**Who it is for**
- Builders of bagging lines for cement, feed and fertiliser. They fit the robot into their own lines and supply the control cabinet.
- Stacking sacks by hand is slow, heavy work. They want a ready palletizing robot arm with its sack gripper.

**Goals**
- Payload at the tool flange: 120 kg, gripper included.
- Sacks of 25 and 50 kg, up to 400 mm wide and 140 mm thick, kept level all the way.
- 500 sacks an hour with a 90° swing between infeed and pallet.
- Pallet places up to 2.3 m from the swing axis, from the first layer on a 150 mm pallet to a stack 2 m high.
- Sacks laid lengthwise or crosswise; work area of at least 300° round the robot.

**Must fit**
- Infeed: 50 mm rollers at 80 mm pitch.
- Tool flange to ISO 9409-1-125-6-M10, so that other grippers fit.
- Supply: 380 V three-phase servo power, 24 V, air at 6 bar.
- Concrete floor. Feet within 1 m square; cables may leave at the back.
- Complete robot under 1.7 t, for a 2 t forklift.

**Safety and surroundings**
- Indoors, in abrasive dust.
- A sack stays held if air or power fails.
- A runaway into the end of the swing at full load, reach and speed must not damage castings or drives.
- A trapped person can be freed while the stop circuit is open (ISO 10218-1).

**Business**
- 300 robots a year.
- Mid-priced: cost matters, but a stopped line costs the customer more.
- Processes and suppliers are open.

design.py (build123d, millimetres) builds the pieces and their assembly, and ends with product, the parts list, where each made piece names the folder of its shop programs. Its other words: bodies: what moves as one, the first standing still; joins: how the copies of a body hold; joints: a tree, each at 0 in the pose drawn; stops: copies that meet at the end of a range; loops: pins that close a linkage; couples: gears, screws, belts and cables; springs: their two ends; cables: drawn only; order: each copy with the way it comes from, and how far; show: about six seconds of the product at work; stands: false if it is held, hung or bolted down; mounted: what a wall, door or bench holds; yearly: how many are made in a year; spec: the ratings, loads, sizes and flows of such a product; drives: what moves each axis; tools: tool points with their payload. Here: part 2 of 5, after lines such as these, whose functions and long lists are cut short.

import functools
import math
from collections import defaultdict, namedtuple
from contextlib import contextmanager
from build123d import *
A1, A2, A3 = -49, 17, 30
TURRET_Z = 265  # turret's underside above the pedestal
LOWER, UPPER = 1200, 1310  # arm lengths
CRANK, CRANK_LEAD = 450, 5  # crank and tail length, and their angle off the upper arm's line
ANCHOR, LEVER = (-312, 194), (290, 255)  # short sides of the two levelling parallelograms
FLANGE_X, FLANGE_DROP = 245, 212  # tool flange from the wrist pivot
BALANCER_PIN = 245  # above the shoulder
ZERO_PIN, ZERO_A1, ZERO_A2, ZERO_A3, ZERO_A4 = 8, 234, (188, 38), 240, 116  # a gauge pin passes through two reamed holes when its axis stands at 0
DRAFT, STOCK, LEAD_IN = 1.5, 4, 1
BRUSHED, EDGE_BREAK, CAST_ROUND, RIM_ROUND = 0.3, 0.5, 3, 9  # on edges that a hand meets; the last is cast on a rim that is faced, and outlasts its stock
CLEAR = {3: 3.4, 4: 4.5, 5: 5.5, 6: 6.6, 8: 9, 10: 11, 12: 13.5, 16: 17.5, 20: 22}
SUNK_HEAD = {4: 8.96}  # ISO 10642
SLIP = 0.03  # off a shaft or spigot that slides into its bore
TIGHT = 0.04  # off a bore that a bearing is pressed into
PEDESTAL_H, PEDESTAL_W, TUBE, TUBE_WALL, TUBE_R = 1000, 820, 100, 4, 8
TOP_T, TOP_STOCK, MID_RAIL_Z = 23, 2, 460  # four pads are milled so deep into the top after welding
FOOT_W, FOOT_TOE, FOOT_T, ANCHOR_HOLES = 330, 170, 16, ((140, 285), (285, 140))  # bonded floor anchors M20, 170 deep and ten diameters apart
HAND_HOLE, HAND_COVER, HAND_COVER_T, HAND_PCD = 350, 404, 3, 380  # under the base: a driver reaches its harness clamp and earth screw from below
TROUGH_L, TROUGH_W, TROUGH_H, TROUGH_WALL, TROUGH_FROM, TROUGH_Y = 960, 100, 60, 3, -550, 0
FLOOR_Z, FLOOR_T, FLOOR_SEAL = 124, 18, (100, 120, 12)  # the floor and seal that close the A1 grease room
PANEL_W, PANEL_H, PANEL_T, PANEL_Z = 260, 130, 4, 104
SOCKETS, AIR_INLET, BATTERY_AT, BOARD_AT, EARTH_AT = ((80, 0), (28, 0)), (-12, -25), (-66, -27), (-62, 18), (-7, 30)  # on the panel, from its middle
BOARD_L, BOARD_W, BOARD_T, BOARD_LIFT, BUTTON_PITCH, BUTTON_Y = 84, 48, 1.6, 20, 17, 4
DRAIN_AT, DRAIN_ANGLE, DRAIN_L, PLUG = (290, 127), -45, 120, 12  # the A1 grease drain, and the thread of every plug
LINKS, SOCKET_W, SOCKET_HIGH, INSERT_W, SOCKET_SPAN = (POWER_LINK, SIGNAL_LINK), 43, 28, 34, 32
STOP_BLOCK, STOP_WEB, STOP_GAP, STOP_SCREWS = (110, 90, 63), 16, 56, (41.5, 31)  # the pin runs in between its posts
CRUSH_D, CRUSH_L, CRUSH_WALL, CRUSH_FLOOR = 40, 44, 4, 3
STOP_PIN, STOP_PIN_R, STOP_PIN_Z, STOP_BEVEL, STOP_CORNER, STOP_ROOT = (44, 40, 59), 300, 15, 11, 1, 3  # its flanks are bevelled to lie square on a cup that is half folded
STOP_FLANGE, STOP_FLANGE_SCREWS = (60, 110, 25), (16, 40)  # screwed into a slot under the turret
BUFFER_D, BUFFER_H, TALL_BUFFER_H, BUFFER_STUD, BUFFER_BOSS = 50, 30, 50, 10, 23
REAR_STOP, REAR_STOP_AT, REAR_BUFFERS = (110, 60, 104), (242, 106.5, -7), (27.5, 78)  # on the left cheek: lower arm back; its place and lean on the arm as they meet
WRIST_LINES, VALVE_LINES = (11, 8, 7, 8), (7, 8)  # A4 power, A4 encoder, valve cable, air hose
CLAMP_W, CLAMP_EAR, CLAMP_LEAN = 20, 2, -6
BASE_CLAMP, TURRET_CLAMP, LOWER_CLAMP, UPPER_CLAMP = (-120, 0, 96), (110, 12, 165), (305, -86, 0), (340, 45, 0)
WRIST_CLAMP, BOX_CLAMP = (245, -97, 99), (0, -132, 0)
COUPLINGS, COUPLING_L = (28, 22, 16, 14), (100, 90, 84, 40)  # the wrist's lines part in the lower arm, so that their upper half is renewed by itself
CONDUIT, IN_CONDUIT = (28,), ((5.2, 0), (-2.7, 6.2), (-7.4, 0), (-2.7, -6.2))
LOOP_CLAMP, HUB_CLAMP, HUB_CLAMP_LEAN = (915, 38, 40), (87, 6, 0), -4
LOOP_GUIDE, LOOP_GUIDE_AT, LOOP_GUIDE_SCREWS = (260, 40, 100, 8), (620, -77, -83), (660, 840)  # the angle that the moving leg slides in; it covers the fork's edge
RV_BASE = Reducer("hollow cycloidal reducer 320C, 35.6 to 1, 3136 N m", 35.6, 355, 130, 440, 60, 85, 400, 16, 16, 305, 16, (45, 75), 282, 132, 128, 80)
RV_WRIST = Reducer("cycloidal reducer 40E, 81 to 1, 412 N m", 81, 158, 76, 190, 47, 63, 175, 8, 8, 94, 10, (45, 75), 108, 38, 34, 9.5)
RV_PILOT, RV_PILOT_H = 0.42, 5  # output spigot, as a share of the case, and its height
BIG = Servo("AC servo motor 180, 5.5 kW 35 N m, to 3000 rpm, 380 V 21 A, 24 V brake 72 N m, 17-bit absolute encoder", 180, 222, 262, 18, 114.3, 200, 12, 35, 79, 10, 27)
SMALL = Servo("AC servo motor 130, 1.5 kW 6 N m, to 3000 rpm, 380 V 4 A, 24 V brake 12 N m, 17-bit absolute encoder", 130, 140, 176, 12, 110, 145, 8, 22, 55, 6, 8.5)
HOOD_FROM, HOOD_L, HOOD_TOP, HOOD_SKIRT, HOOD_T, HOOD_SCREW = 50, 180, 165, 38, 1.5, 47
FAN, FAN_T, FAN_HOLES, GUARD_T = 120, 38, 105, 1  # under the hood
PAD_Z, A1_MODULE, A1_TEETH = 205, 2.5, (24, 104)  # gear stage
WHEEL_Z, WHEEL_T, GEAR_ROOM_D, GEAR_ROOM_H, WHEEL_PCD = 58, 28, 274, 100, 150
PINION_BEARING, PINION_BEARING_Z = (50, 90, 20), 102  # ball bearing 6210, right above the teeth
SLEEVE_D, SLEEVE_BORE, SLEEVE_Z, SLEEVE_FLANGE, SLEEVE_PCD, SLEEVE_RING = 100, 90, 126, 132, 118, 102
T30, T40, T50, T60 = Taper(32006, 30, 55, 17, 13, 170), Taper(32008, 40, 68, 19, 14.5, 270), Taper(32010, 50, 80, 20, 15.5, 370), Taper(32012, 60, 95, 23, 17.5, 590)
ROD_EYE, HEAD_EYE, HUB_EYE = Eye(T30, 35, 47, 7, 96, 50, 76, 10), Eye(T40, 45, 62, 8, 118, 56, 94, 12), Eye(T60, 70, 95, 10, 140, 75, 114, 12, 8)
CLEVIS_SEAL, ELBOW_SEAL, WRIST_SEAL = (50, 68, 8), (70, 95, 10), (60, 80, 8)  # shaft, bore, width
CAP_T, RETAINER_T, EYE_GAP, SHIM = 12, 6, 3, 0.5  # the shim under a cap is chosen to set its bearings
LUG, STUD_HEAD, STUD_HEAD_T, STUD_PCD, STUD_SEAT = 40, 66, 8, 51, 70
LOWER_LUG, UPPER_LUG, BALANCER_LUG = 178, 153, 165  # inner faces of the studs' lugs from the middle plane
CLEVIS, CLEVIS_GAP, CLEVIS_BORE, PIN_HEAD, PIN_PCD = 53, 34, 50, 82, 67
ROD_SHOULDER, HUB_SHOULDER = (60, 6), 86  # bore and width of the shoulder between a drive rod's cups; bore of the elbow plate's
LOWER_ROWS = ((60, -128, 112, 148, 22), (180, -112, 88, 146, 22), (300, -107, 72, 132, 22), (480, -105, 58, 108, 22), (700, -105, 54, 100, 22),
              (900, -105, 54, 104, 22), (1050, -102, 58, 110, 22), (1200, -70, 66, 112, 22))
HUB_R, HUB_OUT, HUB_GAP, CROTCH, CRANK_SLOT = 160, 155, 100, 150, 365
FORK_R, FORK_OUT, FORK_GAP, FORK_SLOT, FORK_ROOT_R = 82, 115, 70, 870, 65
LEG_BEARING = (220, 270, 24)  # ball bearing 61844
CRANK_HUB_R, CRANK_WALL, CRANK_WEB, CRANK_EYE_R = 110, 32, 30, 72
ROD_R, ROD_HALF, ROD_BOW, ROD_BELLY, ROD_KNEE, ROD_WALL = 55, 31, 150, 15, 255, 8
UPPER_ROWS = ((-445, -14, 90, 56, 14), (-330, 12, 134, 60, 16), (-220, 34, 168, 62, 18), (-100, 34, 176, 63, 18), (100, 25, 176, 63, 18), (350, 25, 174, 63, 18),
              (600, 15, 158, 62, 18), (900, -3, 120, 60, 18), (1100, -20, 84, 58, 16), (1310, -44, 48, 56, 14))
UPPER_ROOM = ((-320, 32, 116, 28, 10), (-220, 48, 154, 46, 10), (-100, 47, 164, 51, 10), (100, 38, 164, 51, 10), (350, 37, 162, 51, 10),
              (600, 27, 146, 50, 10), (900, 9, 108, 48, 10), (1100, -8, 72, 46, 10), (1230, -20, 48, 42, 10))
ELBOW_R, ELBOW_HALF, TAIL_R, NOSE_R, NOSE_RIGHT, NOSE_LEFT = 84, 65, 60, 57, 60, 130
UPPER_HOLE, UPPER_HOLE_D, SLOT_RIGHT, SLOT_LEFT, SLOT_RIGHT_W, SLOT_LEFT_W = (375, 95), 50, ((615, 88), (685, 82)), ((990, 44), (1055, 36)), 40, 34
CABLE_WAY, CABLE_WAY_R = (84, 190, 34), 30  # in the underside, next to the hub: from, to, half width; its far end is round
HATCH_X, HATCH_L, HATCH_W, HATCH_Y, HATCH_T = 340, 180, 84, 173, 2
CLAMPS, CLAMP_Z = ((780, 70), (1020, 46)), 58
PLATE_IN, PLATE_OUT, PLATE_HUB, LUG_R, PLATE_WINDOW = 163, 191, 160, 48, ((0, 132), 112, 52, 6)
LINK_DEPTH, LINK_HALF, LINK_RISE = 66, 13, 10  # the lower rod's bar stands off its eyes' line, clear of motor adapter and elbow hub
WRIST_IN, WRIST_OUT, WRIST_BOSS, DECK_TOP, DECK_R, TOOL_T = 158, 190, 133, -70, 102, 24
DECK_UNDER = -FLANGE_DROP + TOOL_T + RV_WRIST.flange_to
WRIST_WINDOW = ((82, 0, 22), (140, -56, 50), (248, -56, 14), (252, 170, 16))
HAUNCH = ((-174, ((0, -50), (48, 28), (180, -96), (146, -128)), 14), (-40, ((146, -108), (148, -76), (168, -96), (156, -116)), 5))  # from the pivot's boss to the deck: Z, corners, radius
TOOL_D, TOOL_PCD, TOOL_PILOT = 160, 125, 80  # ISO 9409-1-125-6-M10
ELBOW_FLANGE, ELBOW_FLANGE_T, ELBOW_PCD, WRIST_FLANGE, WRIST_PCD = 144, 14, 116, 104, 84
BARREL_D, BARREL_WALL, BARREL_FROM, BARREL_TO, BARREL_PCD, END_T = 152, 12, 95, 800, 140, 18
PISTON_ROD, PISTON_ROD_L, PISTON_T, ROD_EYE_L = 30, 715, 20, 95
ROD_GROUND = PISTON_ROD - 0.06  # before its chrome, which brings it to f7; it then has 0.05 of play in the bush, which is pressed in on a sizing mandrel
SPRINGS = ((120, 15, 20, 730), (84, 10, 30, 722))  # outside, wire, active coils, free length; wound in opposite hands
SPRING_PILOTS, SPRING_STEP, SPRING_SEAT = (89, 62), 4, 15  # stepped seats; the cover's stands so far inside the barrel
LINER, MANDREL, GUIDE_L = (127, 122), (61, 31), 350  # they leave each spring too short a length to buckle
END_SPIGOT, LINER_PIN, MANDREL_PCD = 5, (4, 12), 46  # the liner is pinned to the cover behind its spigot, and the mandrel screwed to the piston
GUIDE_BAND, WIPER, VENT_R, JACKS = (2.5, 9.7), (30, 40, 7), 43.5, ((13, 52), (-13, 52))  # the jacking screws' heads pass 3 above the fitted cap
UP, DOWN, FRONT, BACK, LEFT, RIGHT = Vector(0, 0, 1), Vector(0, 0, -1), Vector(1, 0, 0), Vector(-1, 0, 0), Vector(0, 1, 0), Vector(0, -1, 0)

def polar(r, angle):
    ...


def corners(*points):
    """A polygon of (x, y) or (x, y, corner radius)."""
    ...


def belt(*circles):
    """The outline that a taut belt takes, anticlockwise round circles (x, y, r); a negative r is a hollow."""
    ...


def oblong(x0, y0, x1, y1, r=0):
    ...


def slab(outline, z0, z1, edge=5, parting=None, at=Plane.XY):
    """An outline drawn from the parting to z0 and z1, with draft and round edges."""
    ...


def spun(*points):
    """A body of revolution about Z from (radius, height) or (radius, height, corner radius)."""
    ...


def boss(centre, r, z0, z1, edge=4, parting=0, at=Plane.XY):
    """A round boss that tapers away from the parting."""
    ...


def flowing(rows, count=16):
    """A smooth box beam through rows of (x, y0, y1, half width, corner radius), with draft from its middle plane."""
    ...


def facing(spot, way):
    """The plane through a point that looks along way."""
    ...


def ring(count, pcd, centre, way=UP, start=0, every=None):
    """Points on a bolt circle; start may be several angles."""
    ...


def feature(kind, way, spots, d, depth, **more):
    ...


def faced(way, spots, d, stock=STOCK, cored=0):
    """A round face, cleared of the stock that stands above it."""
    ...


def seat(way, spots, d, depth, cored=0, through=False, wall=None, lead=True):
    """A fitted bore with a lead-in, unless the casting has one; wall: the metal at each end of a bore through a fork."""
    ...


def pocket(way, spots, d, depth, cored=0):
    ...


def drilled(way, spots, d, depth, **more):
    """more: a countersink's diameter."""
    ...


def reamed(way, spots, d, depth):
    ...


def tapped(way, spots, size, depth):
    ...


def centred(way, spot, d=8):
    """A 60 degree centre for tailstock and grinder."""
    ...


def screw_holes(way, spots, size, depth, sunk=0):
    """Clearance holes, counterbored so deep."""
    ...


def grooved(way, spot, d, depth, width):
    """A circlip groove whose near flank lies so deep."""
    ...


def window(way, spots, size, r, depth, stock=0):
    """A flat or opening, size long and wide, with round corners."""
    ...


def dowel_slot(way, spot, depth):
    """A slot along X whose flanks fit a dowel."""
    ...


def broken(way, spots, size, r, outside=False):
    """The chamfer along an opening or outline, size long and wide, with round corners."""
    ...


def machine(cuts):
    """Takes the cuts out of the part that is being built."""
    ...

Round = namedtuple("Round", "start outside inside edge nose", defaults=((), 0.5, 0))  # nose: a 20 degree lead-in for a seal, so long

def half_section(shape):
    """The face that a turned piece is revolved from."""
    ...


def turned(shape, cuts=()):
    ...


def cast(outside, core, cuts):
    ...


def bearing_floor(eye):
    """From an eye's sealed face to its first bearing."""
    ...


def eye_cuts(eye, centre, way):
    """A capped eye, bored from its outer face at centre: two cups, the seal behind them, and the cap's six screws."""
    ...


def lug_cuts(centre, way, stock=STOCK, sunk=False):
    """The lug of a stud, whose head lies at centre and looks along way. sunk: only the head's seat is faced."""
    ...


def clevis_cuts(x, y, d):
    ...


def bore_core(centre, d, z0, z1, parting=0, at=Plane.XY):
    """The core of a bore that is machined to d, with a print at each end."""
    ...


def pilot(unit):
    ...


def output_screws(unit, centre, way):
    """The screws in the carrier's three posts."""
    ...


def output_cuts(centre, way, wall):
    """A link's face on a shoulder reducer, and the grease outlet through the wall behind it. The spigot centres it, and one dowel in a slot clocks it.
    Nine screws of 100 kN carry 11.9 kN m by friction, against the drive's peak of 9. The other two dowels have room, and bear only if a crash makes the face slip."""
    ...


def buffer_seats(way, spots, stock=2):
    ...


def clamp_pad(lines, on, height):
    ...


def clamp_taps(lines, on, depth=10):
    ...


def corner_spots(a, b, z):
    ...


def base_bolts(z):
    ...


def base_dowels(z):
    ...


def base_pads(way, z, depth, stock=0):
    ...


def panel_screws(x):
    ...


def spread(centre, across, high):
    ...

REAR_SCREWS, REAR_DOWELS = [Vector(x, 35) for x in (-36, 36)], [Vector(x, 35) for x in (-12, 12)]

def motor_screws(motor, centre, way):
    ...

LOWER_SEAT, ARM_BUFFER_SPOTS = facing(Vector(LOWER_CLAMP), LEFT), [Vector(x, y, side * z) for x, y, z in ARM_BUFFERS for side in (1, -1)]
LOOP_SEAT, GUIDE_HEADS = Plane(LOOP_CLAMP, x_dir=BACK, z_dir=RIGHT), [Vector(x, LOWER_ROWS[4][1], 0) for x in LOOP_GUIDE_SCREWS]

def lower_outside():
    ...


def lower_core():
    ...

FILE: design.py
LOWER_CUTS = [
    faced(DOWN, (0, 0, -HUB_OUT), 2 * HUB_R + 6, cored=236), seat(DOWN, (0, 0, -HUB_OUT), LEG_BEARING[1] - TIGHT, LEG_BEARING[2] + 2, 236),
    faced(DOWN, (LOWER, 0, -FORK_OUT), 2 * FORK_R + 4),
    faced(UP, (0, 0, HUB_OUT), 2 * HUB_R + 6), *output_cuts((0, 0, HUB_OUT), UP, HUB_OUT - HUB_GAP),
    faced(UP, (LOWER, 0, FORK_OUT), 2 * FORK_R + 4), seat(UP, (LOWER, 0, FORK_OUT), HUB_EYE.seal_shaft, 2 * FORK_OUT, 56, True, FORK_OUT - FORK_GAP),
    tapped(UP, ring(8, ELBOW_PCD, (LOWER, 0, FORK_OUT)), 10, 20),
    *buffer_seats(LEFT, ARM_BUFFER_SPOTS, STOCK), reamed(UP, (*ZERO_A2, LOWER_ROWS[1][3]), ZERO_PIN, 14),
    clamp_taps(COUPLINGS, LOWER_SEAT), clamp_taps(CONDUIT, LOOP_SEAT), drilled(RIGHT, GUIDE_HEADS, CLEAR[4], 30, countersink=SUNK_HEAD[4]),
]


def make_lower_arm():
    return cast(lower_outside(), lower_core(), LOWER_CUTS)


# ---- Crank
@functools.cache
def crank_outside():
    with BuildPart() as crank:
        add(slab(belt((0, 0, CRANK_HUB_R - 6), (250, -374, -300), (CRANK, 0, CRANK_EYE_R - 6), (250, 374, -300)), -CRANK_WEB, CRANK_WEB, 10))
        add(boss((0, 0), CRANK_HUB_R + 8, -HUB_OUT - STOCK, CRANK_WEB + 4, 6))
        add(flowing(((130, -70, 70, CRANK_WEB - 6, 12), (200, -78, 78, CRANK_WEB + 12, 12), (270, -75, 75, CLEVIS - 2, 12), (CRANK, -68, 68, CLEVIS - 2, 12)), 9))
        add(boss((CRANK, 0), CRANK_EYE_R + 1, -CLEVIS - STOCK, CLEVIS + STOCK, RIM_ROUND))
    return crank.part


@functools.cache
def crank_core():
    with BuildPart() as core:
        add(slab(corners((CRANK - 90, 110, 20), (CRANK - 90, 10, 40), (CRANK - 225, -110, 20), (CRANK + 110, -110, 20), (CRANK + 110, 110, 20)), -CLEVIS_GAP, CLEVIS_GAP, 6))
        add(spun((0, CRANK_WALL - HUB_OUT), (66, CRANK_WALL - HUB_OUT, 10), (68, 52 - HUB_OUT, 6), (94, 52 - HUB_OUT, 10), (98, CRANK_WEB + 60), (0, CRANK_WEB + 60)))
        add(flowing(((70, -52, 52, 14, 8), (200, -60, 60, 22, 10), (280, -58, 58, CLEVIS_GAP - 2, 10), (380, -52, 52, CLEVIS_GAP - 2, 10)), 7))
    return core.part


CRANK_CUTS = [faced(DOWN, (0, 0, -HUB_OUT), 2 * CRANK_HUB_R + 16), feature("spigot", DOWN, (0, 0, -HUB_OUT), LEG_BEARING[0] + 0.02, 34, outer=2 * CRANK_HUB_R + 24),
              *output_cuts((0, 0, -HUB_OUT), DOWN, CRANK_WALL), *clevis_cuts(CRANK, 0, 2 * CRANK_EYE_R + 4), reamed(DOWN, (ZERO_A3, 0, 3 - CLEVIS), ZERO_PIN, 14)]


def make_crank():
    return cast(crank_outside(), crank_core(), CRANK_CUTS)


# ---- Drive rod
def rod_outline(wall, start, r):
    """The bowed outline, so far inside the skin, between two round ends."""
    bend, rise = 200, start * 0.33
    return belt((start, rise, r), (ROD_KNEE + 45, ROD_BELLY - bend, -bend - wall), (LOWER - ROD_KNEE - 45, ROD_BELLY - bend, -bend - wall), (LOWER - start, rise, r),
                (LOWER - ROD_KNEE, 30, ROD_BOW - 30 - wall), (ROD_KNEE, 30, ROD_BOW - 30 - wall))


@functools.cache
def rod_outside():
    with BuildPart() as rod:
        add(slab(rod_outline(0, 0, ROD_R - 2), -ROD_HALF + 2, ROD_HALF - 2, 10))
        for x in (0, LOWER):
            add(boss((x, 0), ROD_R, -ROD_HALF - STOCK, ROD_HALF + STOCK))
    return rod.part


@functools.cache
def rod_core():
    with BuildPart() as core:
        add(slab(rod_outline(ROD_WALL, 105, 44), -ROD_HALF + 2 + ROD_WALL, ROD_HALF - 2 - ROD_WALL, 6))
        for x in (340, LOWER / 2, LOWER - 340):  # core windows in the inner edge
            add(slab(oblong(x - 32, -30, x + 32, 60, 14), -15, 15, 10))
        for x in (0, LOWER):
            add(bore_core((x, 0), ROD_SHOULDER[0], -ROD_HALF, ROD_HALF))
    return core.part


CIRCLIP = {80: (2.5, 83.5), 95: (3, 98.5)}  # thickness, groove


def circlip_groove(bearing, way, mouth, depth):
    """A groove for the circlip that a cup's back lies on, so deep. The ring bears on the far flank, and its play lies toward the cup."""
    thick, d = CIRCLIP[bearing.od]
    return grooved(way, mouth, d, depth - 0.15, thick + 0.15)


DRIVE_ROD_CUTS = [cut for x in (0, LOWER) for cut in (
    *[cut for way in (DOWN, UP) for face in [Vector(x, 0) + way * ROD_HALF] for cut in (faced(way, face, 2 * ROD_R + 4), seat(way, face, T40.od - TIGHT, ROD_HALF - ROD_SHOULDER[1] / 2, ROD_SHOULDER[0] - 8))],
    pocket(UP, (x, 0, ROD_SHOULDER[1] / 2), ROD_SHOULDER[0], ROD_SHOULDER[1] + 0.5, ROD_SHOULDER[0] - 8))]


def make_drive_rod():
    return cast(rod_outside(), rod_core(), DRIVE_ROD_CUTS)


# ---- Upper arm
TAIL = polar(CRANK, 180 - CRANK_LEAD)
ELBOW_CONE, NOSE_CONES = ELBOW_HALF - 13, (NOSE_RIGHT - 24, NOSE_LEFT - 11)  # backs of the cones from the middle plane
UPPER_SEAT, SIDE_SEATS = facing(Vector(UPPER_CLAMP), LEFT), [Plane((*at, CLAMP_Z), x_dir=polar(1, CLAMP_LEAN), z_dir=UP) for at in CLAMPS]
HUB_SEAT = Plane(HUB_CLAMP, x_dir=polar(1, 90 + HUB_CLAMP_LEAN), z_dir=polar(1, HUB_CLAMP_LEAN))


def hatch_screws(y):
    return [Vector(HATCH_X + side * (HATCH_L / 2 - 12), y, z) for side in (1, -1) for z in (-14, 14)]


@functools.cache
def upper_outside():
    with BuildPart() as arm:
        add(flowing(UPPER_ROWS, 20))
        add(slab(belt((0, 0, ELBOW_R - 3), (172, -70, -100), (250, 54, 18), (-250, 68, 18), (-176, -58, -100)), -ELBOW_HALF + 5, ELBOW_HALF - 5, 12))
        add(boss((0, 0), ELBOW_R + 1, -ELBOW_HALF - STOCK, ELBOW_HALF + STOCK, RIM_ROUND))
        add(boss((TAIL.X, TAIL.Y), TAIL_R + 1, -CLEVIS - STOCK, CLEVIS + STOCK, RIM_ROUND))
        add(boss((UPPER, 0), NOSE_R + 2, -NOSE_LEFT - STOCK, NOSE_RIGHT + STOCK, RIM_ROUND))
        add(slab(belt((UPPER - 4, 0, 40), (UPPER - 130, 16, 26)), -NOSE_LEFT + 26, -30, 20, -30))
    return arm.part


@functools.cache
def upper_core():
    x, y, (near, far, half) = TAIL.X, TAIL.Y, CABLE_WAY
    with BuildPart() as core:
        add(flowing(UPPER_ROOM, 20))
        add([boss((0, 0), ELBOW_R - 14, -80, 80), clamp_pad(WRIST_LINES, UPPER_SEAT, 12)], mode=Mode.SUBTRACT)
        add(slab(corners((x - 95, y - 105, 20), (x + 215, y - 105, 20), (x + 150, y + 40, 30), (x + 70, y + 130, 20), (x - 95, y + 130, 20)), -CLEVIS_GAP, CLEVIS_GAP, 6))
        add(slab(oblong(near, -45, far - CABLE_WAY_R, 70, 20), -half, half, 8))
        extrude(Plane.XZ.offset(45) * oblong(near + 20, -half, far, half, CABLE_WAY_R), 115, dir=LEFT)
        add(clamp_pad(CONDUIT, HUB_SEAT, 10), mode=Mode.SUBTRACT)
        add(bore_core((0, 0), T60.od, -ELBOW_HALF, ELBOW_HALF))
        add(bore_core((UPPER, 0), T50.od, -NOSE_LEFT, NOSE_RIGHT))
        add(boss(UPPER_HOLE, UPPER_HOLE_D / 2 + 1.5, -95, 95))
        add(slab(belt(*[(*p, SLOT_RIGHT_W / 2 + 1) for p in SLOT_RIGHT]), 20, 92, 4, 20))
        add(slab(belt(*[(*p, SLOT_LEFT_W / 2 + 1) for p in SLOT_LEFT]), -90, -20, 4, -20))
    return core.part


UPPER_CUTS = [
    *clevis_cuts(TAIL.X, TAIL.Y, 2 * TAIL_R + 4),
    faced(UP, (0, 0, ELBOW_HALF), 2 * ELBOW_R + 4), faced(DOWN, (0, 0, -ELBOW_HALF), 2 * ELBOW_R + 4), seat(UP, (0, 0, ELBOW_HALF), T60.od - TIGHT, 2 * ELBOW_HALF, T60.od - 10, True),
    *[circlip_groove(T60, way, way * ELBOW_HALF, ELBOW_HALF - ELBOW_CONE + T60.width) for way in (UP, DOWN)],
    faced(UP, (UPPER, 0, NOSE_RIGHT), 2 * NOSE_R + 6), faced(DOWN, (UPPER, 0, -NOSE_LEFT), 2 * NOSE_R + 6),
    seat(UP, (UPPER, 0, NOSE_RIGHT), T50.od - TIGHT, NOSE_RIGHT + NOSE_LEFT, T50.od - 14, True),
    circlip_groove(T50, UP, (UPPER, 0, NOSE_RIGHT), NOSE_RIGHT - NOSE_CONES[0] + T50.width), circlip_groove(T50, DOWN, (UPPER, 0, -NOSE_LEFT), NOSE_LEFT - NOSE_CONES[1] + T50.width),
    *[cut for on in SIDE_SEATS for cut in (window(UP, on.origin, (34, 76), 11, 0, STOCK), clamp_taps(WRIST_LINES, on, 16))], clamp_taps(WRIST_LINES, UPPER_SEAT), clamp_taps(CONDUIT, HUB_SEAT),
    window(LEFT, (HATCH_X, HATCH_Y - 2, 0), (HATCH_L + 4, HATCH_W + 4), HATCH_W / 2 + 2, 0, 6), window(LEFT, (HATCH_X, HATCH_Y - 2, 0), (HATCH_L - 56, HATCH_W - 20), HATCH_W / 2 - 10, 14),
    tapped(LEFT, hatch_screws(HATCH_Y - 2), 5, 16),
]


def make_upper_arm():
    return cast(upper_outside(), upper_core(), UPPER_CUTS)


# ---- Elbow plate
PLATE_MID = -(PLATE_IN + PLATE_OUT) / 2


@functools.cache
def plate_outside():
    centre, long, high, tilt = PLATE_WINDOW
    with BuildPart() as plate:
        add(slab(belt((0, 0, HUB_EYE.d / 2 - 3), (*LEVER, LUG_R - 3), (*ANCHOR, LUG_R - 3)), -PLATE_OUT, -PLATE_IN, 6))
        for z in (-PLATE_OUT - 1, -PLATE_IN + 1):
            flare = abs(z - PLATE_MID) * 0.1
            loft([Pos(*centre, h) * Rot(0, 0, tilt) * Face(Wire([Edge.make_ellipse(long + grow, high + grow)])) for h, grow in ((PLATE_MID, 0), (z, flare))], mode=Mode.SUBTRACT)
        add(boss((0, 0), HUB_EYE.d / 2 + 1, -PLATE_HUB - HUB_EYE.width - STOCK, -PLATE_HUB + STOCK, RIM_ROUND, PLATE_MID))
        add(boss(LEVER, LUG_R, -UPPER_LUG - LUG - STOCK, -UPPER_LUG + STOCK, RIM_ROUND, PLATE_MID))
        add(boss(ANCHOR, LUG_R, -LOWER_LUG - LUG - STOCK, -PLATE_IN + 2, RIM_ROUND, PLATE_MID))
    return plate.part


def plate_core():
    return bore_core((0, 0), HUB_SHOULDER, -PLATE_HUB - HUB_EYE.width, -PLATE_HUB, PLATE_MID)


HUB_FACE, HUB_CUP = Vector(0, 0, -PLATE_HUB - HUB_EYE.width), bearing_floor(HUB_EYE) + T60.width  # the shoulder from the hub's inner face
PLATE_CUTS = [
    faced(DOWN, HUB_FACE, HUB_EYE.d + 4, cored=HUB_SHOULDER - 10), seat(DOWN, HUB_FACE, T60.od - TIGHT, HUB_EYE.width - HUB_CUP - HUB_EYE.between, HUB_SHOULDER - 10),
    faced(UP, (0, 0, -PLATE_HUB), HUB_EYE.d + 4, cored=HUB_SHOULDER - 10), seat(UP, (0, 0, -PLATE_HUB), T60.od - TIGHT, HUB_CUP, HUB_SHOULDER - 10),
    pocket(UP, (0, 0, -PLATE_HUB - HUB_CUP), HUB_SHOULDER, HUB_EYE.between + 0.5, HUB_SHOULDER - 10), tapped(DOWN, ring(6, HUB_EYE.pcd, HUB_FACE, DOWN), 6, 14),
    *lug_cuts((*LEVER, -UPPER_LUG), UP), *lug_cuts((*ANCHOR, -LOWER_LUG), UP, LOWER_LUG - PLATE_IN + 2, True), broken(UP, (*ANCHOR, 2 - PLATE_IN), (STUD_SEAT, STUD_SEAT), STUD_SEAT / 2),
]


def make_elbow_plate():
    return cast(plate_outside(), plate_core(), PLATE_CUTS)


# ---- Levelling rods: the caps lie on +Z
def eye_boss(eye, x=0):
    return boss((x, 0), eye.d / 2 + 1, -eye.width / 2 - STOCK, eye.width / 2 + STOCK, RIM_ROUND)


def eye_core(eye, x=0):
    return bore_core((x, 0), eye.seal_od, -eye.width / 2, eye.width / 2)


@functools.cache
def link_outside(length, rise=0):
    with BuildPart() as link:
        add(slab(oblong(0, -LINK_DEPTH / 2 - rise, length, LINK_DEPTH / 2 - rise, 10), -LINK_HALF, LINK_HALF, 6))
        for x in (0, length):
            add(eye_boss(ROD_EYE, x))
    return link.part


def link_core(length):
    return Compound([eye_core(ROD_EYE, x) for x in (0, length)])


def link_cuts(length):
    return [cut for x in (0, length) for cut in eye_cuts(ROD_EYE, (x, 0, ROD_EYE.width / 2), UP)]


def make_lower_levelling_rod():
    return cast(link_outside(LOWER, LINK_RISE), link_core(LOWER), link_cuts(LOWER))


def make_upper_levelling_rod():
    return cast(link_outside(UPPER), link_core(UPPER), link_cuts(UPPER))


# ---- Wrist housing
WRIST_MID = -(WRIST_IN + WRIST_OUT) / 2
WRIST_FACE = UPPER_LUG + LUG


@functools.cache
def wrist_outside():
    with BuildPart() as wrist:
        add(slab(belt((0, 0, NOSE_R - 2), (135, DECK_UNDER + 18, 20), (285, DECK_UNDER + 18, 20), (*LEVER, LUG_R - 3), (20, 165, -100)), -WRIST_OUT, -WRIST_IN, 6))
        for z in (-WRIST_OUT - 1, -WRIST_IN + 1):
            extrude(Pos(0, 0, WRIST_MID) * corners(*WRIST_WINDOW), abs(z - WRIST_MID), dir=(0, 0, z - WRIST_MID), taper=-3, mode=Mode.SUBTRACT)
        fillet([edge for side in wrist.faces().filter_by(Plane.XY) for rim in side.inner_wires() for edge in rim.edges()], CAST_ROUND)
        add(boss((0, 0), NOSE_R + 1, -WRIST_FACE - STOCK, -WRIST_BOSS + STOCK, RIM_ROUND, WRIST_MID))
        add(boss(LEVER, LUG_R, -WRIST_FACE - STOCK, -UPPER_LUG + STOCK, RIM_ROUND, WRIST_MID))
        add(wrist_deck())
        loft([Pos(0, 0, z) * corners(*[(*p, r) for p in points]) for z, points, r in HAUNCH], ruled=True)
    return wrist.part


def wrist_deck():
    """The platform that reaches from the frame under the motor, thinning toward its round end."""
    slope, top, under = math.tan(math.radians(1)), DECK_TOP + 6.5, DECK_UNDER - 6.5
    with BuildPart() as deck:
        extrude(Plane.XZ.offset(-top) * belt((FLANGE_X, 0, DECK_R), (FLANGE_X - 95, WRIST_MID, 14), (FLANGE_X + 42, WRIST_MID, 14)), top - under, dir=(0, -1, 0))
        for y, way in ((top, 1), (under, -1)):
            split(bisect_by=Plane((0, y, WRIST_MID), z_dir=(0, -way, -slope)))
        sides = deck.faces().sort_by(Axis.Y)
        fillet(sides[0].edges() + sides[-1].edges(), RIM_ROUND)
    return deck.part


def wrist_core():
    return bore_core((0, 0), WRIST_SEAL[0], -WRIST_FACE, -WRIST_BOSS, WRIST_MID)


DECK, DECK_SEAT, DECK_ROOM = Vector(FLANGE_X, DECK_TOP, 0), Vector(FLANGE_X, DECK_UNDER, 0), RV_WRIST.length - RV_WRIST.flange_to + 3
WRIST_PORTS = [DECK + Vector(0, 0, side * 73) for side in (1, -1)]
WRIST_SEAT = Plane(WRIST_CLAMP, x_dir=RIGHT, z_dir=UP)

WRIST_CUTS = [
    *lug_cuts((*LEVER, -UPPER_LUG), UP),
    faced(UP, (0, 0, -WRIST_BOSS), 2 * NOSE_R + 6), faced(DOWN, (0, 0, -WRIST_FACE), 2 * NOSE_R + 6), seat(DOWN, (0, 0, -WRIST_FACE), WRIST_SEAL[0], WRIST_FACE - WRIST_BOSS, 50, True),
    tapped(DOWN, ring(6, WRIST_PCD, (0, 0, -WRIST_FACE), DOWN), 8, 20),
    faced(RIGHT, DECK_SEAT, 2 * DECK_R + 4, 6), seat(RIGHT, DECK_SEAT, RV_WRIST.case, DECK_ROOM), seat(RIGHT, DECK_SEAT + LEFT * DECK_ROOM, SMALL.pilot, DECK_TOP - DECK_UNDER - DECK_ROOM, through=True),
    tapped(RIGHT, ring(RV_WRIST.screws, RV_WRIST.pcd, DECK_SEAT, RIGHT, 22.5), RV_WRIST.screw, 18),
    faced(LEFT, DECK, 2 * DECK_R + 4, 6), tapped(LEFT, motor_screws(SMALL, DECK, LEFT), SMALL.screw, 18), tapped(LEFT, WRIST_PORTS, 6, 10), drilled(LEFT, WRIST_PORTS, 5, DECK_TOP - DECK_UNDER - 14),
    window(UP, WRIST_CLAMP, (52, 28), 6, 0, STOCK), clamp_taps(VALVE_LINES, WRIST_SEAT), reamed(LEFT, (FLANGE_X, DECK_TOP + 6, -ZERO_A4), ZERO_PIN, DECK_TOP - DECK_UNDER + 14),
]


def make_wrist_housing():
    return cast(wrist_outside(), wrist_core(), WRIST_CUTS)


# ---- Balancer head and rod eye: X along the balancer, the caps on +Z
def barrel_screws(centre, way):
    return ring(10, BARREL_PCD, centre, way, 18)


@functools.cache
def head_outside():
    r, face = BARREL_D / 2 + 2, BARREL_FROM
    with BuildPart() as head:
        add(eye_boss(HEAD_EYE))
        add(slab(corners((10, -48, 12), (face - 8, -56, 12), (face - 8, 56, 12), (10, 48, 12)), -22, 22, 8))
        add(slab(oblong(face - END_T - 3.5, -r - 6, face + 9, r + 6), -r - 1, r + 1, 0) & Pos(face, 0) * Rot(0, 90, 0) * Solid.make_cylinder(r, 60, Plane.XY.offset(-30)))
    return head.part


HEAD_CUTS = [*eye_cuts(HEAD_EYE, (0, 0, HEAD_EYE.width / 2), UP), faced(FRONT, (BARREL_FROM + 5, 0, 0), BARREL_D + 8, 5),
             feature("spigot", FRONT, (BARREL_FROM + 5, 0, 0), BARREL_D - 2 * BARREL_WALL - 0.2, 5, outer=BARREL_D + 10),
             drilled(FRONT, barrel_screws((BARREL_FROM, 0, 0), FRONT), CLEAR[6], END_T + 4), faced(BACK, barrel_screws((BARREL_FROM - END_T, 0, 0), FRONT), 11.5, 3),
             tapped(FRONT, [(BARREL_FROM + 5, *at) for at in JACKS], PLUG, END_T + 13)]  # two jacking screws hold the rod out while the balancer is fitted or taken off


def make_balancer_head():
    return cast(head_outside(), eye_core(HEAD_EYE), HEAD_CUTS)


@functools.cache
def rod_eye_outside():
    with BuildPart() as eye:
        add(eye_boss(ROD_EYE))
        add(slab(corners((0, 36, 12), (-ROD_EYE_L - STOCK, 30, 12), (-ROD_EYE_L - STOCK, -30, 12), (0, -36, 12)), -22, 22, 8))
    return eye.part


ROD_EYE_CUTS = [*eye_cuts(ROD_EYE, (0, 0, ROD_EYE.width / 2), UP), faced(BACK, (-ROD_EYE_L, 0, 0), 80), tapped(BACK, (-ROD_EYE_L, 0, 0), 16, 34)]


def make_balancer_eye():
    return cast(rod_eye_outside(), eye_core(ROD_EYE), ROD_EYE_CUTS)


# ==== Turned pieces. Bearing seats are ground to size; the rest of each shaft slides into its bore.
END_GAP = 0.2  # a shaft ends so far inside its last cone, so that the retainer clamps
# Elbow and wrist are clamped by thick retainers, each M8 screw at 30 N m and 19 kN: 76 and 57 kN, against 21 and 7 kN that push their cones apart in an emergency stop
END_PLATE_T, END_PLATE_GAP, END_SCREWS = 14, 1, {T60: (4, 42), T50: (3, 34)}  # count and circle of the screws
HOLD = 0.02  # over the size, in a bore that slides onto a bearing seat


def cone_stack(eye):
    """From an eye's sealed face to the far side of its second bearing."""
    return bearing_floor(eye) + 2 * eye.bearing.width + eye.between


STUD_END = LUG + EYE_GAP + cone_stack(ROD_EYE) - END_GAP
STUD = Round(-STUD_HEAD_T, ((STUD_HEAD, 0), (ROD_EYE.seal_shaft - SLIP, LUG + EYE_GAP + bearing_floor(ROD_EYE)), (T30.bore, STUD_END)))
STUD_TAP, STUD_HOLES = [tapped(UP, (0, 0, STUD_END), ROD_EYE.screw, 20)], screw_holes(DOWN, ring(6, STUD_PCD, (0, 0, -STUD_HEAD_T)), 6, STUD_HEAD_T, 4)


def make_stud():
    return turned(STUD, STUD_TAP + STUD_HOLES)


def cap_shape(eye):
    return Round(cone_stack(eye) + SHIM - eye.width, ((eye.bearing.od - SLIP - TIGHT * (eye is HUB_EYE), 0), (eye.d - 2, CAP_T)), ((eye.bearing.od - 11, CAP_T - 4), (0, CAP_T)))


def cap_holes(eye):
    return screw_holes(UP, ring(6, eye.pcd, (0, 0, CAP_T)), 6, CAP_T, 6)


def make_rod_cap():
    return turned(cap_shape(ROD_EYE), cap_holes(ROD_EYE))


def make_balancer_cap():
    return turned(cap_shape(HEAD_EYE), cap_holes(HEAD_EYE))


def make_elbow_cap():
    return turned(cap_shape(HUB_EYE), cap_holes(HUB_EYE))


def retainer_shape(bearing):
    return Round(0, ((bearing.bore + 8, RETAINER_T),), ((CLEAR[10 if bearing is T30 else 12], RETAINER_T),))


def make_retainer_30():
    return turned(retainer_shape(T30))


def make_retainer_40():
    return turned(retainer_shape(T40))


def end_screws(bearing, z):
    return ring(*END_SCREWS[bearing], (0, 0, z))


def end_plate(bearing):
    """A thick retainer's shape, and its holes."""
    return Round(0, ((bearing.bore + 8, END_PLATE_T),)), screw_holes(UP, end_screws(bearing, END_PLATE_T), 8, END_PLATE_T, 8)


def make_retainer_50():
    return turned(*end_plate(T50))


def make_retainer_60():
    return turned(*end_plate(T60))


CLEVIS_CONE = ROD_SHOULDER[1] / 2 + T40.width  # back of each cone from the rod's middle
# The screw draws the bush onto a shim on the pin's end, which is chosen to set the bearings.
BUSH_BORE, BUSH_FLOOR, BUSH_L = 19, 27, CLEVIS - CLEVIS_CONE + 1
PIN_END = CLEVIS + CLEVIS_CONE + BUSH_BORE - SHIM
CLEVIS_PIN = Round(-STUD_HEAD_T, ((PIN_HEAD, 0), (CLEVIS_BORE - SLIP, CLEVIS - CLEVIS_CONE), (T40.bore, PIN_END)))
PIN_TAP, PIN_HOLES = [tapped(UP, (0, 0, PIN_END), 12, 26)], screw_holes(DOWN, ring(6, PIN_PCD, (0, 0, -STUD_HEAD_T)), 6, STUD_HEAD_T, 4)
CLEVIS_BUSH = Round(0, ((CLEVIS_BORE - SLIP, BUSH_L), (PIN_HEAD, BUSH_L + STUD_HEAD_T)), ((T40.bore + HOLD, BUSH_BORE), (CLEAR[12], BUSH_FLOOR), (19, BUSH_L + STUD_HEAD_T)))


def make_clevis_pin():
    return turned(CLEVIS_PIN, PIN_TAP + PIN_HOLES)


def make_clevis_bush():
    return turned(CLEVIS_BUSH)


BALANCER_Z = BALANCER_LUG + LUG + EYE_GAP + ROD_EYE.width / 2  # its axis from the middle plane
HEAD_IN = BALANCER_Z - HEAD_EYE.width / 2
ELBOW_ENDS = (-PLATE_HUB - cone_stack(HUB_EYE) + END_PLATE_GAP, HEAD_IN + cone_stack(HEAD_EYE) - END_GAP)
ELBOW_SHAFT = Round(ELBOW_ENDS[0], ((T60.bore, ELBOW_CONE), (ELBOW_SEAL[0] - SLIP, FORK_OUT), (ELBOW_FLANGE, FORK_OUT + ELBOW_FLANGE_T), (76, HEAD_IN - EYE_GAP),
                                    (HEAD_EYE.seal_shaft, HEAD_IN + bearing_floor(HEAD_EYE)), (T40.bore, ELBOW_ENDS[1])), edge=1)
ELBOW_CENTRES = [centred(DOWN, (0, 0, ELBOW_ENDS[0])), tapped(UP, (0, 0, ELBOW_ENDS[1]), 12, 24)]
ELBOW_HOLES = screw_holes(UP, ring(8, ELBOW_PCD, (0, 0, FORK_OUT + ELBOW_FLANGE_T)), 10, ELBOW_FLANGE_T) + [tapped(DOWN, end_screws(T60, ELBOW_ENDS[0]), 8, 16)]
SLEEVE_END = PLATE_HUB + bearing_floor(HUB_EYE)
ELBOW_SLEEVE = Round(ELBOW_CONE, ((ELBOW_SEAL[0] - SLIP, FORK_OUT + 0.5), (ELBOW_FLANGE, FORK_OUT + ELBOW_FLANGE_T), (HUB_EYE.seal_shaft - SLIP, SLEEVE_END)), ((T60.bore + HOLD, SLEEVE_END),))
# The spacers are faced to suit their bearings, for a light preload. A collar keeps the long ones in the middle of their bores until the shaft is in.
ELBOW_SPACER = Round(T60.width - ELBOW_CONE, ((67, -6), (T60.od - 1, 6), (67, ELBOW_CONE - T60.width)), ((T60.bore + 0.2, ELBOW_CONE - T60.width),))
PLATE_SPACER = Round(0, ((67, HUB_EYE.between),), ((T60.bore + 0.2, HUB_EYE.between),))


def make_elbow_shaft():
    return turned(ELBOW_SHAFT, ELBOW_CENTRES + ELBOW_HOLES)


def make_elbow_sleeve():
    return turned(ELBOW_SLEEVE)


def make_elbow_spacer():
    return turned(ELBOW_SPACER)


def make_plate_spacer():
    return turned(PLATE_SPACER)


WRIST_END = NOSE_CONES[0] - END_PLATE_GAP
WRIST_SHAFT = Round(-WRIST_FACE - ELBOW_FLANGE_T, ((WRIST_FLANGE, -WRIST_FACE), (WRIST_SEAL[0] - SLIP, -NOSE_CONES[1]), (T50.bore, WRIST_END)), edge=1)
WRIST_CENTRE, WRIST_TAPS = [centred(UP, (0, 0, WRIST_END))], [tapped(UP, end_screws(T50, WRIST_END), 8, 16)]
WRIST_HOLES = screw_holes(DOWN, ring(6, WRIST_PCD, (0, 0, WRIST_SHAFT.start), DOWN), 8, ELBOW_FLANGE_T, 8)
WRIST_SPACER = Round(T50.width - NOSE_CONES[1], ((57, -48), (T50.od - 1, -36), (57, NOSE_CONES[0] - T50.width)), ((T50.bore + 0.2, NOSE_CONES[0] - T50.width),))


def make_wrist_shaft():
    return turned(WRIST_SHAFT, WRIST_CENTRE + WRIST_TAPS + WRIST_HOLES)


def make_wrist_spacer():
    return turned(WRIST_SPACER)


TOOL_FLANGE = Round(0, ((TOOL_D, TOOL_T),), ((TOOL_PILOT, 8), (0, TOOL_T - RV_PILOT_H - 0.5), (pilot(RV_WRIST), TOOL_T)))
TOOL_DOWEL = polar(TOOL_PCD / 2, 30)
TOOL_HOLES = [tapped(DOWN, ring(6, TOOL_PCD, (0, 0, 0)), 10, TOOL_T + 3.5), reamed(DOWN, TOOL_DOWEL, 10, 10),
              tapped(UP, output_screws(RV_WRIST, (0, 0, TOOL_T), UP), RV_WRIST.out_screw, 16.5)]  # blind, since they lie inside the O-ring
CENTRING_RING = Round(-9, ((TOOL_PILOT - SLIP, 7),), ((62, 7),))  # pressed into the gripper


def make_tool_flange():
    return turned(TOOL_FLANGE, TOOL_HOLES)


def make_centring_ring():
    return turned(CENTRING_RING)


CABLE_SLEEVE = Round(FLOOR_Z - FLOOR_T - TURRET_Z - SLEEVE_Z, ((SLEEVE_D - SLIP, 0), (SLEEVE_FLANGE, 8)), ((SLEEVE_BORE, 8),), 1, 8)
SLEEVE_HOLES = screw_holes(UP, ring(4, SLEEVE_PCD, (0, 0, 8), UP, 45), 6, 8)
CRUSH_CUP = Round(0, ((CRUSH_D, CRUSH_L),), ((CLEAR[5], CRUSH_FLOOR), (CRUSH_D - 2 * CRUSH_WALL, CRUSH_L)))


def make_cable_sleeve():
    return turned(CABLE_SLEEVE, SLEEVE_HOLES)


def make_crush_cup():
    return turned(CRUSH_CUP)


# ---- A1 gear stage. No quench follows the teeth: both gears are of 42CrMo4, bought tempered to 30 HRC, and are finish-hobbed to ISO grade 7 on their ground bores.
BACKLASH = 0.12


def tooth_gaps(teeth):
    """What is cut away around an involute spur gear, 20 degrees, with a tooth on +X."""
    pitch, angle = A1_MODULE * teeth / 2, math.radians(20)
    base, tip, root = pitch * math.cos(angle), pitch + A1_MODULE, pitch - 1.25 * A1_MODULE

    def half(r):
        a = math.acos(min(base / r, 1))
        return math.degrees((math.pi * A1_MODULE / 2 - BACKLASH) / (2 * pitch) + math.tan(angle) - angle - math.tan(a) + a)
    low, edges = max(base, root), []
    radii = [low + (tip - low) * k / 4 for k in range(5)]
    for k in range(teeth):
        mid, following = 360 * k / teeth, 360 * (k + 1) / teeth
        edges += [Edge.make_spline([polar(r, mid + side * half(r)) for r in radii]) for side in (-1, 1)]
        edges += [Edge.make_line(polar(root, mid + side * half(low)), polar(low, mid + side * half(low))) for side in (-1, 1) if low > root]
        edges += [Edge.make_three_point_arc(polar(tip, mid - half(tip)), polar(tip, mid), polar(tip, mid + half(tip))),
                  Edge.make_three_point_arc(polar(root, mid + half(low)), polar(root, (mid + following) / 2), polar(root, following - half(low)))]
    return Face(Wire.make_circle(tip + 3), [Wire(edges)])


def keyway(motor):
    """Width, and depth from the axis, of a DIN 6885 keyway in a hub."""
    return motor.key, motor.shaft / 2 + (3.3 if motor.key > 6 else 2.8)


PINION_Z, KEY_L = WHEEL_Z - 2, 40
PINION_T, PINION_JOURNAL = PINION_BEARING_Z - PINION_Z, PINION_BEARING[0] + 0.01
PINION_TOP, PINION_SEAT = PAD_Z - 6 - PINION_Z, PAD_Z - BIG.shaft_l - PINION_Z
A1_PINION = Round(0, ((A1_MODULE * (A1_TEETH[0] + 2), PINION_T), (PINION_JOURNAL, PINION_TOP)), ((17, PINION_SEAT - 30), (CLEAR[10], PINION_SEAT), (BIG.shaft + HOLD, PINION_TOP)))
A1_WHEEL = Round(0, ((A1_MODULE * (A1_TEETH[1] + 2), WHEEL_T),), ((RV_BASE.sleeve + HOLD, WHEEL_T),))
WHEEL_HOLES = screw_holes(UP, ring(6, WHEEL_PCD, (0, 0, WHEEL_T)), 8, WHEEL_T)
KEYWAY_L = KEY_L + 10
KEYWAY_RUN_OUT = [drilled(FRONT, (PINION_BEARING[0] / 2, 0, PINION_TOP - KEYWAY_L), 12, 10)]  # the slotting tool ends in this hole


def make_a1_pinion():
    width, depth = keyway(BIG)
    with BuildPart() as pinion:
        revolve(half_section(A1_PINION), Axis.Z)
        extrude(tooth_gaps(A1_TEETH[0]), PINION_T, dir=UP, mode=Mode.SUBTRACT)
        extrude(Pos(0, 0, PINION_TOP) * oblong(0, -width / 2, depth, width / 2), KEYWAY_L, dir=DOWN, mode=Mode.SUBTRACT)
        machine(KEYWAY_RUN_OUT)
    return pinion.part


def make_a1_wheel():
    with BuildPart() as wheel:
        revolve(half_section(A1_WHEEL), Axis.Z)
        machine(WHEEL_HOLES)
        extrude(tooth_gaps(A1_TEETH[1]), WHEEL_T, dir=UP, mode=Mode.SUBTRACT)
    return wheel.part


# ---- Balancer: Z runs from the elbow toward the turret
BARREL_L, BARREL_BORE, GUIDE_BUSH = BARREL_TO - BARREL_FROM, BARREL_D - 2 * BARREL_WALL, (30, 38, 25)
BARREL_HOLES = [tapped(way, barrel_screws((0, 0, z), UP), 6, 16) for way, z in ((DOWN, 0), (UP, BARREL_L))]
END_NOSE, END_PORTS = END_T + WIPER[2] + 1, ring(2, 2 * VENT_R, (0, 0, END_T))  # for the grease nipple and the filter
PILOTS_H, LINER_SEAT, LINER_PIN_Z = SPRING_STEP + 6, LINER[1] - 1.2, -(END_SPIGOT + SPRING_SEAT) / 2  # the liner keeps the tube's raw bore, and the barrel centres it
END_COVER = Round(-SPRING_SEAT - PILOTS_H, ((SPRING_PILOTS[1], -SPRING_SEAT - SPRING_STEP), (SPRING_PILOTS[0], -SPRING_SEAT), (LINER_SEAT, -END_SPIGOT), (BARREL_BORE - 0.2, 0), (BARREL_D, END_T), (50, END_NOSE)),
                  ((GUIDE_BUSH[1], GUIDE_BUSH[2] - SPRING_SEAT - PILOTS_H), (PISTON_ROD + 2, END_T + 1), (WIPER[1], END_NOSE)))
END_HOLES = [*screw_holes(UP, barrel_screws((0, 0, END_T), UP), 6, END_T), drilled(UP, END_PORTS, 5, END_T + SPRING_SEAT + 5), tapped(UP, END_PORTS, 6, 10),
             *[reamed(way, way * (LINER_SEAT / 2) + UP * LINER_PIN_Z, LINER_PIN[0], 10) for way in (LEFT, RIGHT)]]
LINER_HOLES = [drilled(way, way * (LINER[0] / 2) + UP * (GUIDE_L + END_SPIGOT + LINER_PIN_Z), LINER_PIN[0] + 0.2, 4) for way in (LEFT, RIGHT)]
MANDREL_TAPS = [tapped(DOWN, ring(2, MANDREL_PCD, (0, 0, 0)), 5, 18)]
PISTON = Round(-PISTON_T, ((BARREL_BORE - 1, 0), (SPRING_PILOTS[0], SPRING_STEP), (SPRING_PILOTS[1], PILOTS_H)), ((CLEAR[16], 0), (PISTON_ROD + 0.05, PILOTS_H)), 1)
PISTON_GROOVE = (BARREL_BORE - 2 * GUIDE_BAND[0], -15, -5)  # diameter, from, to
PISTON_VENTS = [drilled(DOWN, ring(4, 2 * VENT_R, (0, 0, -PISTON_T), UP, 45), 4, PISTON_T + SPRING_STEP + 1)]  # the air passes from side to side
MANDREL_SCREWS = ring(2, MANDREL_PCD, (0, 0, -PISTON_T))
PISTON_HOLES = PISTON_VENTS + screw_holes(DOWN, MANDREL_SCREWS, 5, PISTON_T + PILOTS_H)
PISTON_ROD_HOLES = [tapped(way, (0, 0, z), 16, 34) for way, z in ((DOWN, 0), (UP, PISTON_ROD_L))]
BALANCER_SPAN = (polar(LOWER, 90 - A2) - Vector(0, BALANCER_PIN)).length
PISTON_AT = BALANCER_SPAN - ROD_EYE_L - PISTON_ROD_L
SPRING_FITTED = BARREL_TO - SPRING_SEAT - PISTON_AT


def tube(outer, inner, length, cuts=()):
    with BuildPart() as piece:
        with BuildSketch():
            Circle(outer / 2)
            if inner:
                Circle(inner / 2, mode=Mode.SUBTRACT)
        extrude(amount=length)
        machine(cuts)
    return piece.part


def make_balancer_barrel():
    return tube(BARREL_D, BARREL_BORE, BARREL_L, BARREL_HOLES)


def make_balancer_cover():
    return turned(END_COVER, END_HOLES)


def make_balancer_piston():
    d, z0, z1 = PISTON_GROOVE
    with BuildPart() as piston:
        revolve(half_section(PISTON), Axis.Z)
        add(Pos(0, 0, z0) * tube(BARREL_BORE, d, z1 - z0), mode=Mode.SUBTRACT)
        machine(PISTON_HOLES)
    return piston.part


def make_spring_liner():
    return tube(*LINER, GUIDE_L, LINER_HOLES)


def make_spring_mandrel():
    return tube(*MANDREL, GUIDE_L, MANDREL_TAPS)


def make_balancer_rod():
    return tube(ROD_GROUND, 0, PISTON_ROD_L, PISTON_ROD_HOLES)


def make_outer_spring():
    return tube(SPRINGS[0][0], SPRINGS[0][0] - 2 * SPRINGS[0][1], SPRING_FITTED)


def make_inner_spring():
    return tube(SPRINGS[1][0], SPRINGS[1][0] - 2 * SPRINGS[1][1], SPRING_FITTED - 2 * SPRING_STEP)


# ==== Sawn and laser-cut pieces
def plate(flat, thickness, cuts=()):
    with BuildPart() as piece:
        extrude(flat, thickness, dir=UP)
        machine(cuts)
    return piece.part


def pierced(outline, *holes):
    """An outline less round holes (x, y, d) and shaped ones."""
    with BuildSketch() as flat:
        add(outline)
        for hole in holes:
            add(Pos(*hole[:2]) * Face(Wire.make_circle(hole[2] / 2)) if isinstance(hole, tuple) else hole, mode=Mode.SUBTRACT)
    return flat.sketch


def box_section(w, h, wall, r):
    return pierced(oblong(-w / 2, -h / 2, w / 2, h / 2, r), oblong(wall - w / 2, wall - h / 2, w / 2 - wall, h / 2 - wall, max(r - wall, 0)))


# ---- Pedestal
LEG_L, PEDESTAL_RAIL_L, LEG_AT = PEDESTAL_H - TOP_T - FOOT_T, PEDESTAL_W - 2 * TUBE, (PEDESTAL_W - TUBE) / 2
VENT = [drilled(FRONT, (TUBE / 2, 0, 250), 5, TUBE_WALL + 1)]  # lets the air out in welding
TOP_DRAINS = drilled(UP, ring(4, 500, (0, 0, TOP_T + TOP_STOCK)), CLEAR[6], TOP_T + TOP_STOCK + 1)  # under the base
TOP_PADS = [base_pads(UP, TOP_T + TOP_STOCK, TOP_STOCK)]
HAND_TAPS = tapped(DOWN, ring(4, HAND_PCD, (0, 0, 0)), 6, 12)
TOP_HOLES = [tapped(UP, base_bolts(TOP_T), 20, TOP_T + 5.5), reamed(UP, base_dowels(TOP_T), 12, 12)]


def make_pedestal_leg():
    return plate(box_section(TUBE, TUBE, TUBE_WALL, TUBE_R), LEG_L, VENT)


def make_pedestal_rail():
    return plate(box_section(TUBE, TUBE, TUBE_WALL, TUBE_R), PEDESTAL_RAIL_L, VENT)


def make_cable_trough():
    """Its open ends are brushed inside and out as it leaves the saw."""
    with BuildPart() as trough:
        extrude(box_section(TROUGH_W, TROUGH_H, TROUGH_WALL, 2 * TROUGH_WALL), TROUGH_L, dir=UP)
        chamfer(trough.edges().filter_by(Plane.XY), BRUSHED)
    return trough.part


def top_flat():
    return pierced(oblong(-PEDESTAL_W / 2, -PEDESTAL_W / 2, PEDESTAL_W / 2, PEDESTAL_W / 2, TUBE_R), (0, 0, HAND_HOLE))


def make_pedestal_top():
    with BuildPart() as top:
        extrude(top_flat(), TOP_T + TOP_STOCK, dir=UP)
        machine(TOP_PADS)
        levels = top.edges().group_by(Axis.Z)
        chamfer(levels[0] + levels[-1], EDGE_BREAK)
        machine([TOP_DRAINS, HAND_TAPS] + TOP_HOLES)
    return top.part


def hand_cover_flat():
    return pierced(Face(Wire.make_circle(HAND_COVER / 2)), *[(s.X, s.Y, CLEAR[6]) for s in HAND_TAPS.spots])


def make_hand_cover():
    return plate(hand_cover_flat(), HAND_COVER_T)


def foot_flat():
    return pierced(corners((0, 0, TUBE_R), (FOOT_W, 0, 8), (FOOT_W, FOOT_TOE, 20), (FOOT_TOE, FOOT_W, 20), (0, FOOT_W, 8)), *[(*at, CLEAR[20]) for at in ANCHOR_HOLES])


def make_pedestal_foot():
    """Its outline is brushed after cutting."""
    with BuildPart() as foot:
        extrude(foot_flat(), FOOT_T, dir=UP)
        chamfer([edge for side in foot.faces().filter_by(Plane.XY) for edge in side.outer_wire().edges()], BRUSHED)
    return foot.part


# ---- Base fittings
CRUSH_SEATS = [facing(way * STOP_WEB / 2 + UP * (STOP_BLOCK[2] - CRUSH_D / 2), way) for way in (LEFT, RIGHT)]
STOP_CUTS = [window(UP, [(0, side * (STOP_WEB + 50) / 2, STOP_BLOCK[2]) for side in (1, -1)], (STOP_GAP, 50), 8, CRUSH_D + 7), *screw_holes(UP, corner_spots(*STOP_SCREWS, STOP_BLOCK[2]), 12, STOP_BLOCK[2], 12)]
CRUSH_TAP = [tapped(LEFT, CRUSH_SEATS[0].origin, 5, STOP_WEB + 2)]
STOP_PIN_HOLES = screw_holes(UP, corner_spots(*STOP_FLANGE_SCREWS, 0), 16, STOP_FLANGE[2])
REAR_BUFFER_SPOTS = [Vector(side * REAR_BUFFERS[0], 0, REAR_BUFFERS[1]) for side in (1, -1)]
REAR_HOLES = screw_holes(DOWN, REAR_SCREWS, 16, REAR_STOP[2]) + [tapped(RIGHT, REAR_BUFFER_SPOTS, BUFFER_STUD, 13)]
REAR_FITS = [reamed(DOWN, REAR_DOWELS[0], 12, 13), dowel_slot(DOWN, REAR_DOWELS[1], 13)]  # the slot lies across the blow, so both dowels bear it


def make_stop_block():
    w, l, h = STOP_BLOCK
    return plate(oblong(-w / 2, -l / 2, w / 2, l / 2), h, STOP_CUTS + CRUSH_TAP)


def stop_pin_corners():
    """X points away from the A1 axis."""
    w, l, _ = STOP_PIN
    return [(x, side * (l / 2 + x * math.tan(math.radians(STOP_BEVEL)))) for x, side in ((-w / 2, -1), (w / 2, -1), (w / 2, 1), (-w / 2, 1))]


def make_stop_pin():
    w, l, t = STOP_FLANGE
    with BuildPart() as pin:
        extrude(oblong(-w / 2, -l / 2, w / 2, l / 2), t, dir=DOWN)
        extrude(corners(*[(*p, STOP_CORNER) for p in stop_pin_corners()]), t + STOP_PIN[2], dir=DOWN)
        fillet(pin.faces().filter_by(Plane.XY).sort_by(Axis.Z)[1].inner_wires()[0].edges(), STOP_ROOT)
        machine(STOP_PIN_HOLES)
    return pin.part


def make_rear_stop():
    w, l, h = REAR_STOP
    return plate(oblong(-w / 2, 0, w / 2, l), h, REAR_FITS + REAR_HOLES)


SOCKET_SCREWS = [p for s, link in zip(SOCKETS, LINKS) for p in spread(s, SOCKET_SPAN, link.screws)]
BATTERY_SCREWS, BOARD_SCREWS = spread(BATTERY_AT, 64, 0), spread(BOARD_AT, BOARD_L - 9, BOARD_W - 9)
BUTTONS, BUTTON_D, BUTTON_PINS, BUTTON_HOLE = [((k - 2) * BUTTON_PITCH, BUTTON_Y) for k in range(5)], 12, 5.08, 1.3  # on the board: enable, and one for each brake
BOARD_PLUGS, PLUG_Y, BOARD_PLUG_H = (-25, 8.5), -18.5, 7  # the middles of the supply's and the brakes' plugs, and their height
PANEL_TAPS = [tapped(UP, [(*p, PANEL_T) for p in SOCKET_SCREWS + BATTERY_SCREWS], 4, PANEL_T + 2), tapped(UP, (*EARTH_AT, PANEL_T), 6, PANEL_T + 2.5)]


def panel_flat():
    """X to the robot's left and Y up, seen from inside the base."""
    return pierced(oblong(-PANEL_W / 2, -PANEL_H / 2, PANEL_W / 2, PANEL_H / 2, 6), *[(s.Y, s.Z - PANEL_Z, CLEAR[6]) for s in panel_screws(0)],
                   *[Pos(*s) * insert_outline(link, 0.5) for s, link in zip(SOCKETS, LINKS)], (*AIR_INLET, 16.5), (*BATTERY_AT, 8), *[(*p, CLEAR[3]) for p in BOARD_SCREWS],
                   *[(BOARD_AT[0] - x, BOARD_AT[1] + y, BUTTON_D + 0.3) for x, y in BUTTONS])


def make_connector_panel():
    return plate(panel_flat(), PANEL_T, PANEL_TAPS)


def make_brake_board():
    return plate(pierced(oblong(-BOARD_L / 2, -BOARD_W / 2, BOARD_L / 2, BOARD_W / 2, 2), *[(x - BOARD_AT[0], y - BOARD_AT[1], 3.2) for x, y in BOARD_SCREWS],
                         *[(*p, BUTTON_HOLE) for at in BUTTONS for p in spread(at, BUTTON_PINS, 0)]), BOARD_T)


# ---- Fan hood: its roof's underside on Z = 0, X along the motor, the walls toward -Z
HOOD_BEND, HOOD_END = 1.5, HOOD_TOP - HOOD_T - BIG.side / 2 - 2
HOOD_SIDE, HOOD_HALF = HOOD_TOP - HOOD_T - HOOD_SKIRT, BIG.side / 2
HOOD_HOLES = [(x, HOOD_TOP - HOOD_T - HOOD_SCREW) for x in (-60, 60)]  # along, and down from the roof


def fan_screws():
    return spread((0, 0), FAN_HOLES, FAN_HOLES)


def hood_roof_holes():
    return [(*p, CLEAR[4]) for p in fan_screws()] + [(0, 0, FAN - 6)]


def folded_wall(reach, drop, thickness, r):
    """The section of a wall that bends down from a roof whose underside is at 0; reach: its inner face."""
    return corners((reach - r - 0.01, 0), (reach, 0, r), (reach, -drop), (reach + thickness, -drop), (reach + thickness, thickness, r + thickness), (reach - r - 0.01, thickness))


def make_fan_hood():
    a, b = HOOD_L / 2 - HOOD_T - HOOD_BEND, HOOD_HALF - HOOD_BEND
    with BuildPart() as hood:
        extrude(pierced(oblong(-a, -b, a, b), *hood_roof_holes()), HOOD_T, dir=UP)
        for turn in (0, 180):
            extrude(Rot(0, 0, turn) * (Plane.YZ * folded_wall(HOOD_HALF, HOOD_SIDE, HOOD_T, HOOD_BEND)), a - 1, both=True)
            extrude(Rot(0, 0, turn) * (Plane.XZ * folded_wall(a + HOOD_BEND, HOOD_END, HOOD_T, HOOD_BEND)), b - 1, both=True)
        machine([pocket(way, [way * (HOOD_HALF + HOOD_T) + Vector(x, 0, -z) for x, z in HOOD_HOLES], CLEAR[5], HOOD_T) for way in (LEFT, RIGHT)])
    return hood.part


def hatch_flat():
    return pierced(belt(*[(side * (HATCH_L - HATCH_W) / 2, 0, HATCH_W / 2) for side in (-1, 1)]), *[(s.X - HATCH_X, s.Z, CLEAR[5]) for s in hatch_screws(0)])


def make_arm_hatch():
    return plate(hatch_flat(), HATCH_T)


GUIDE_TAPS = [tapped(RIGHT, [(x - LOOP_GUIDE_AT[0], 0, -LOOP_GUIDE_AT[2]) for x in LOOP_GUIDE_SCREWS], 4, LOOP_GUIDE[3] + 2)]
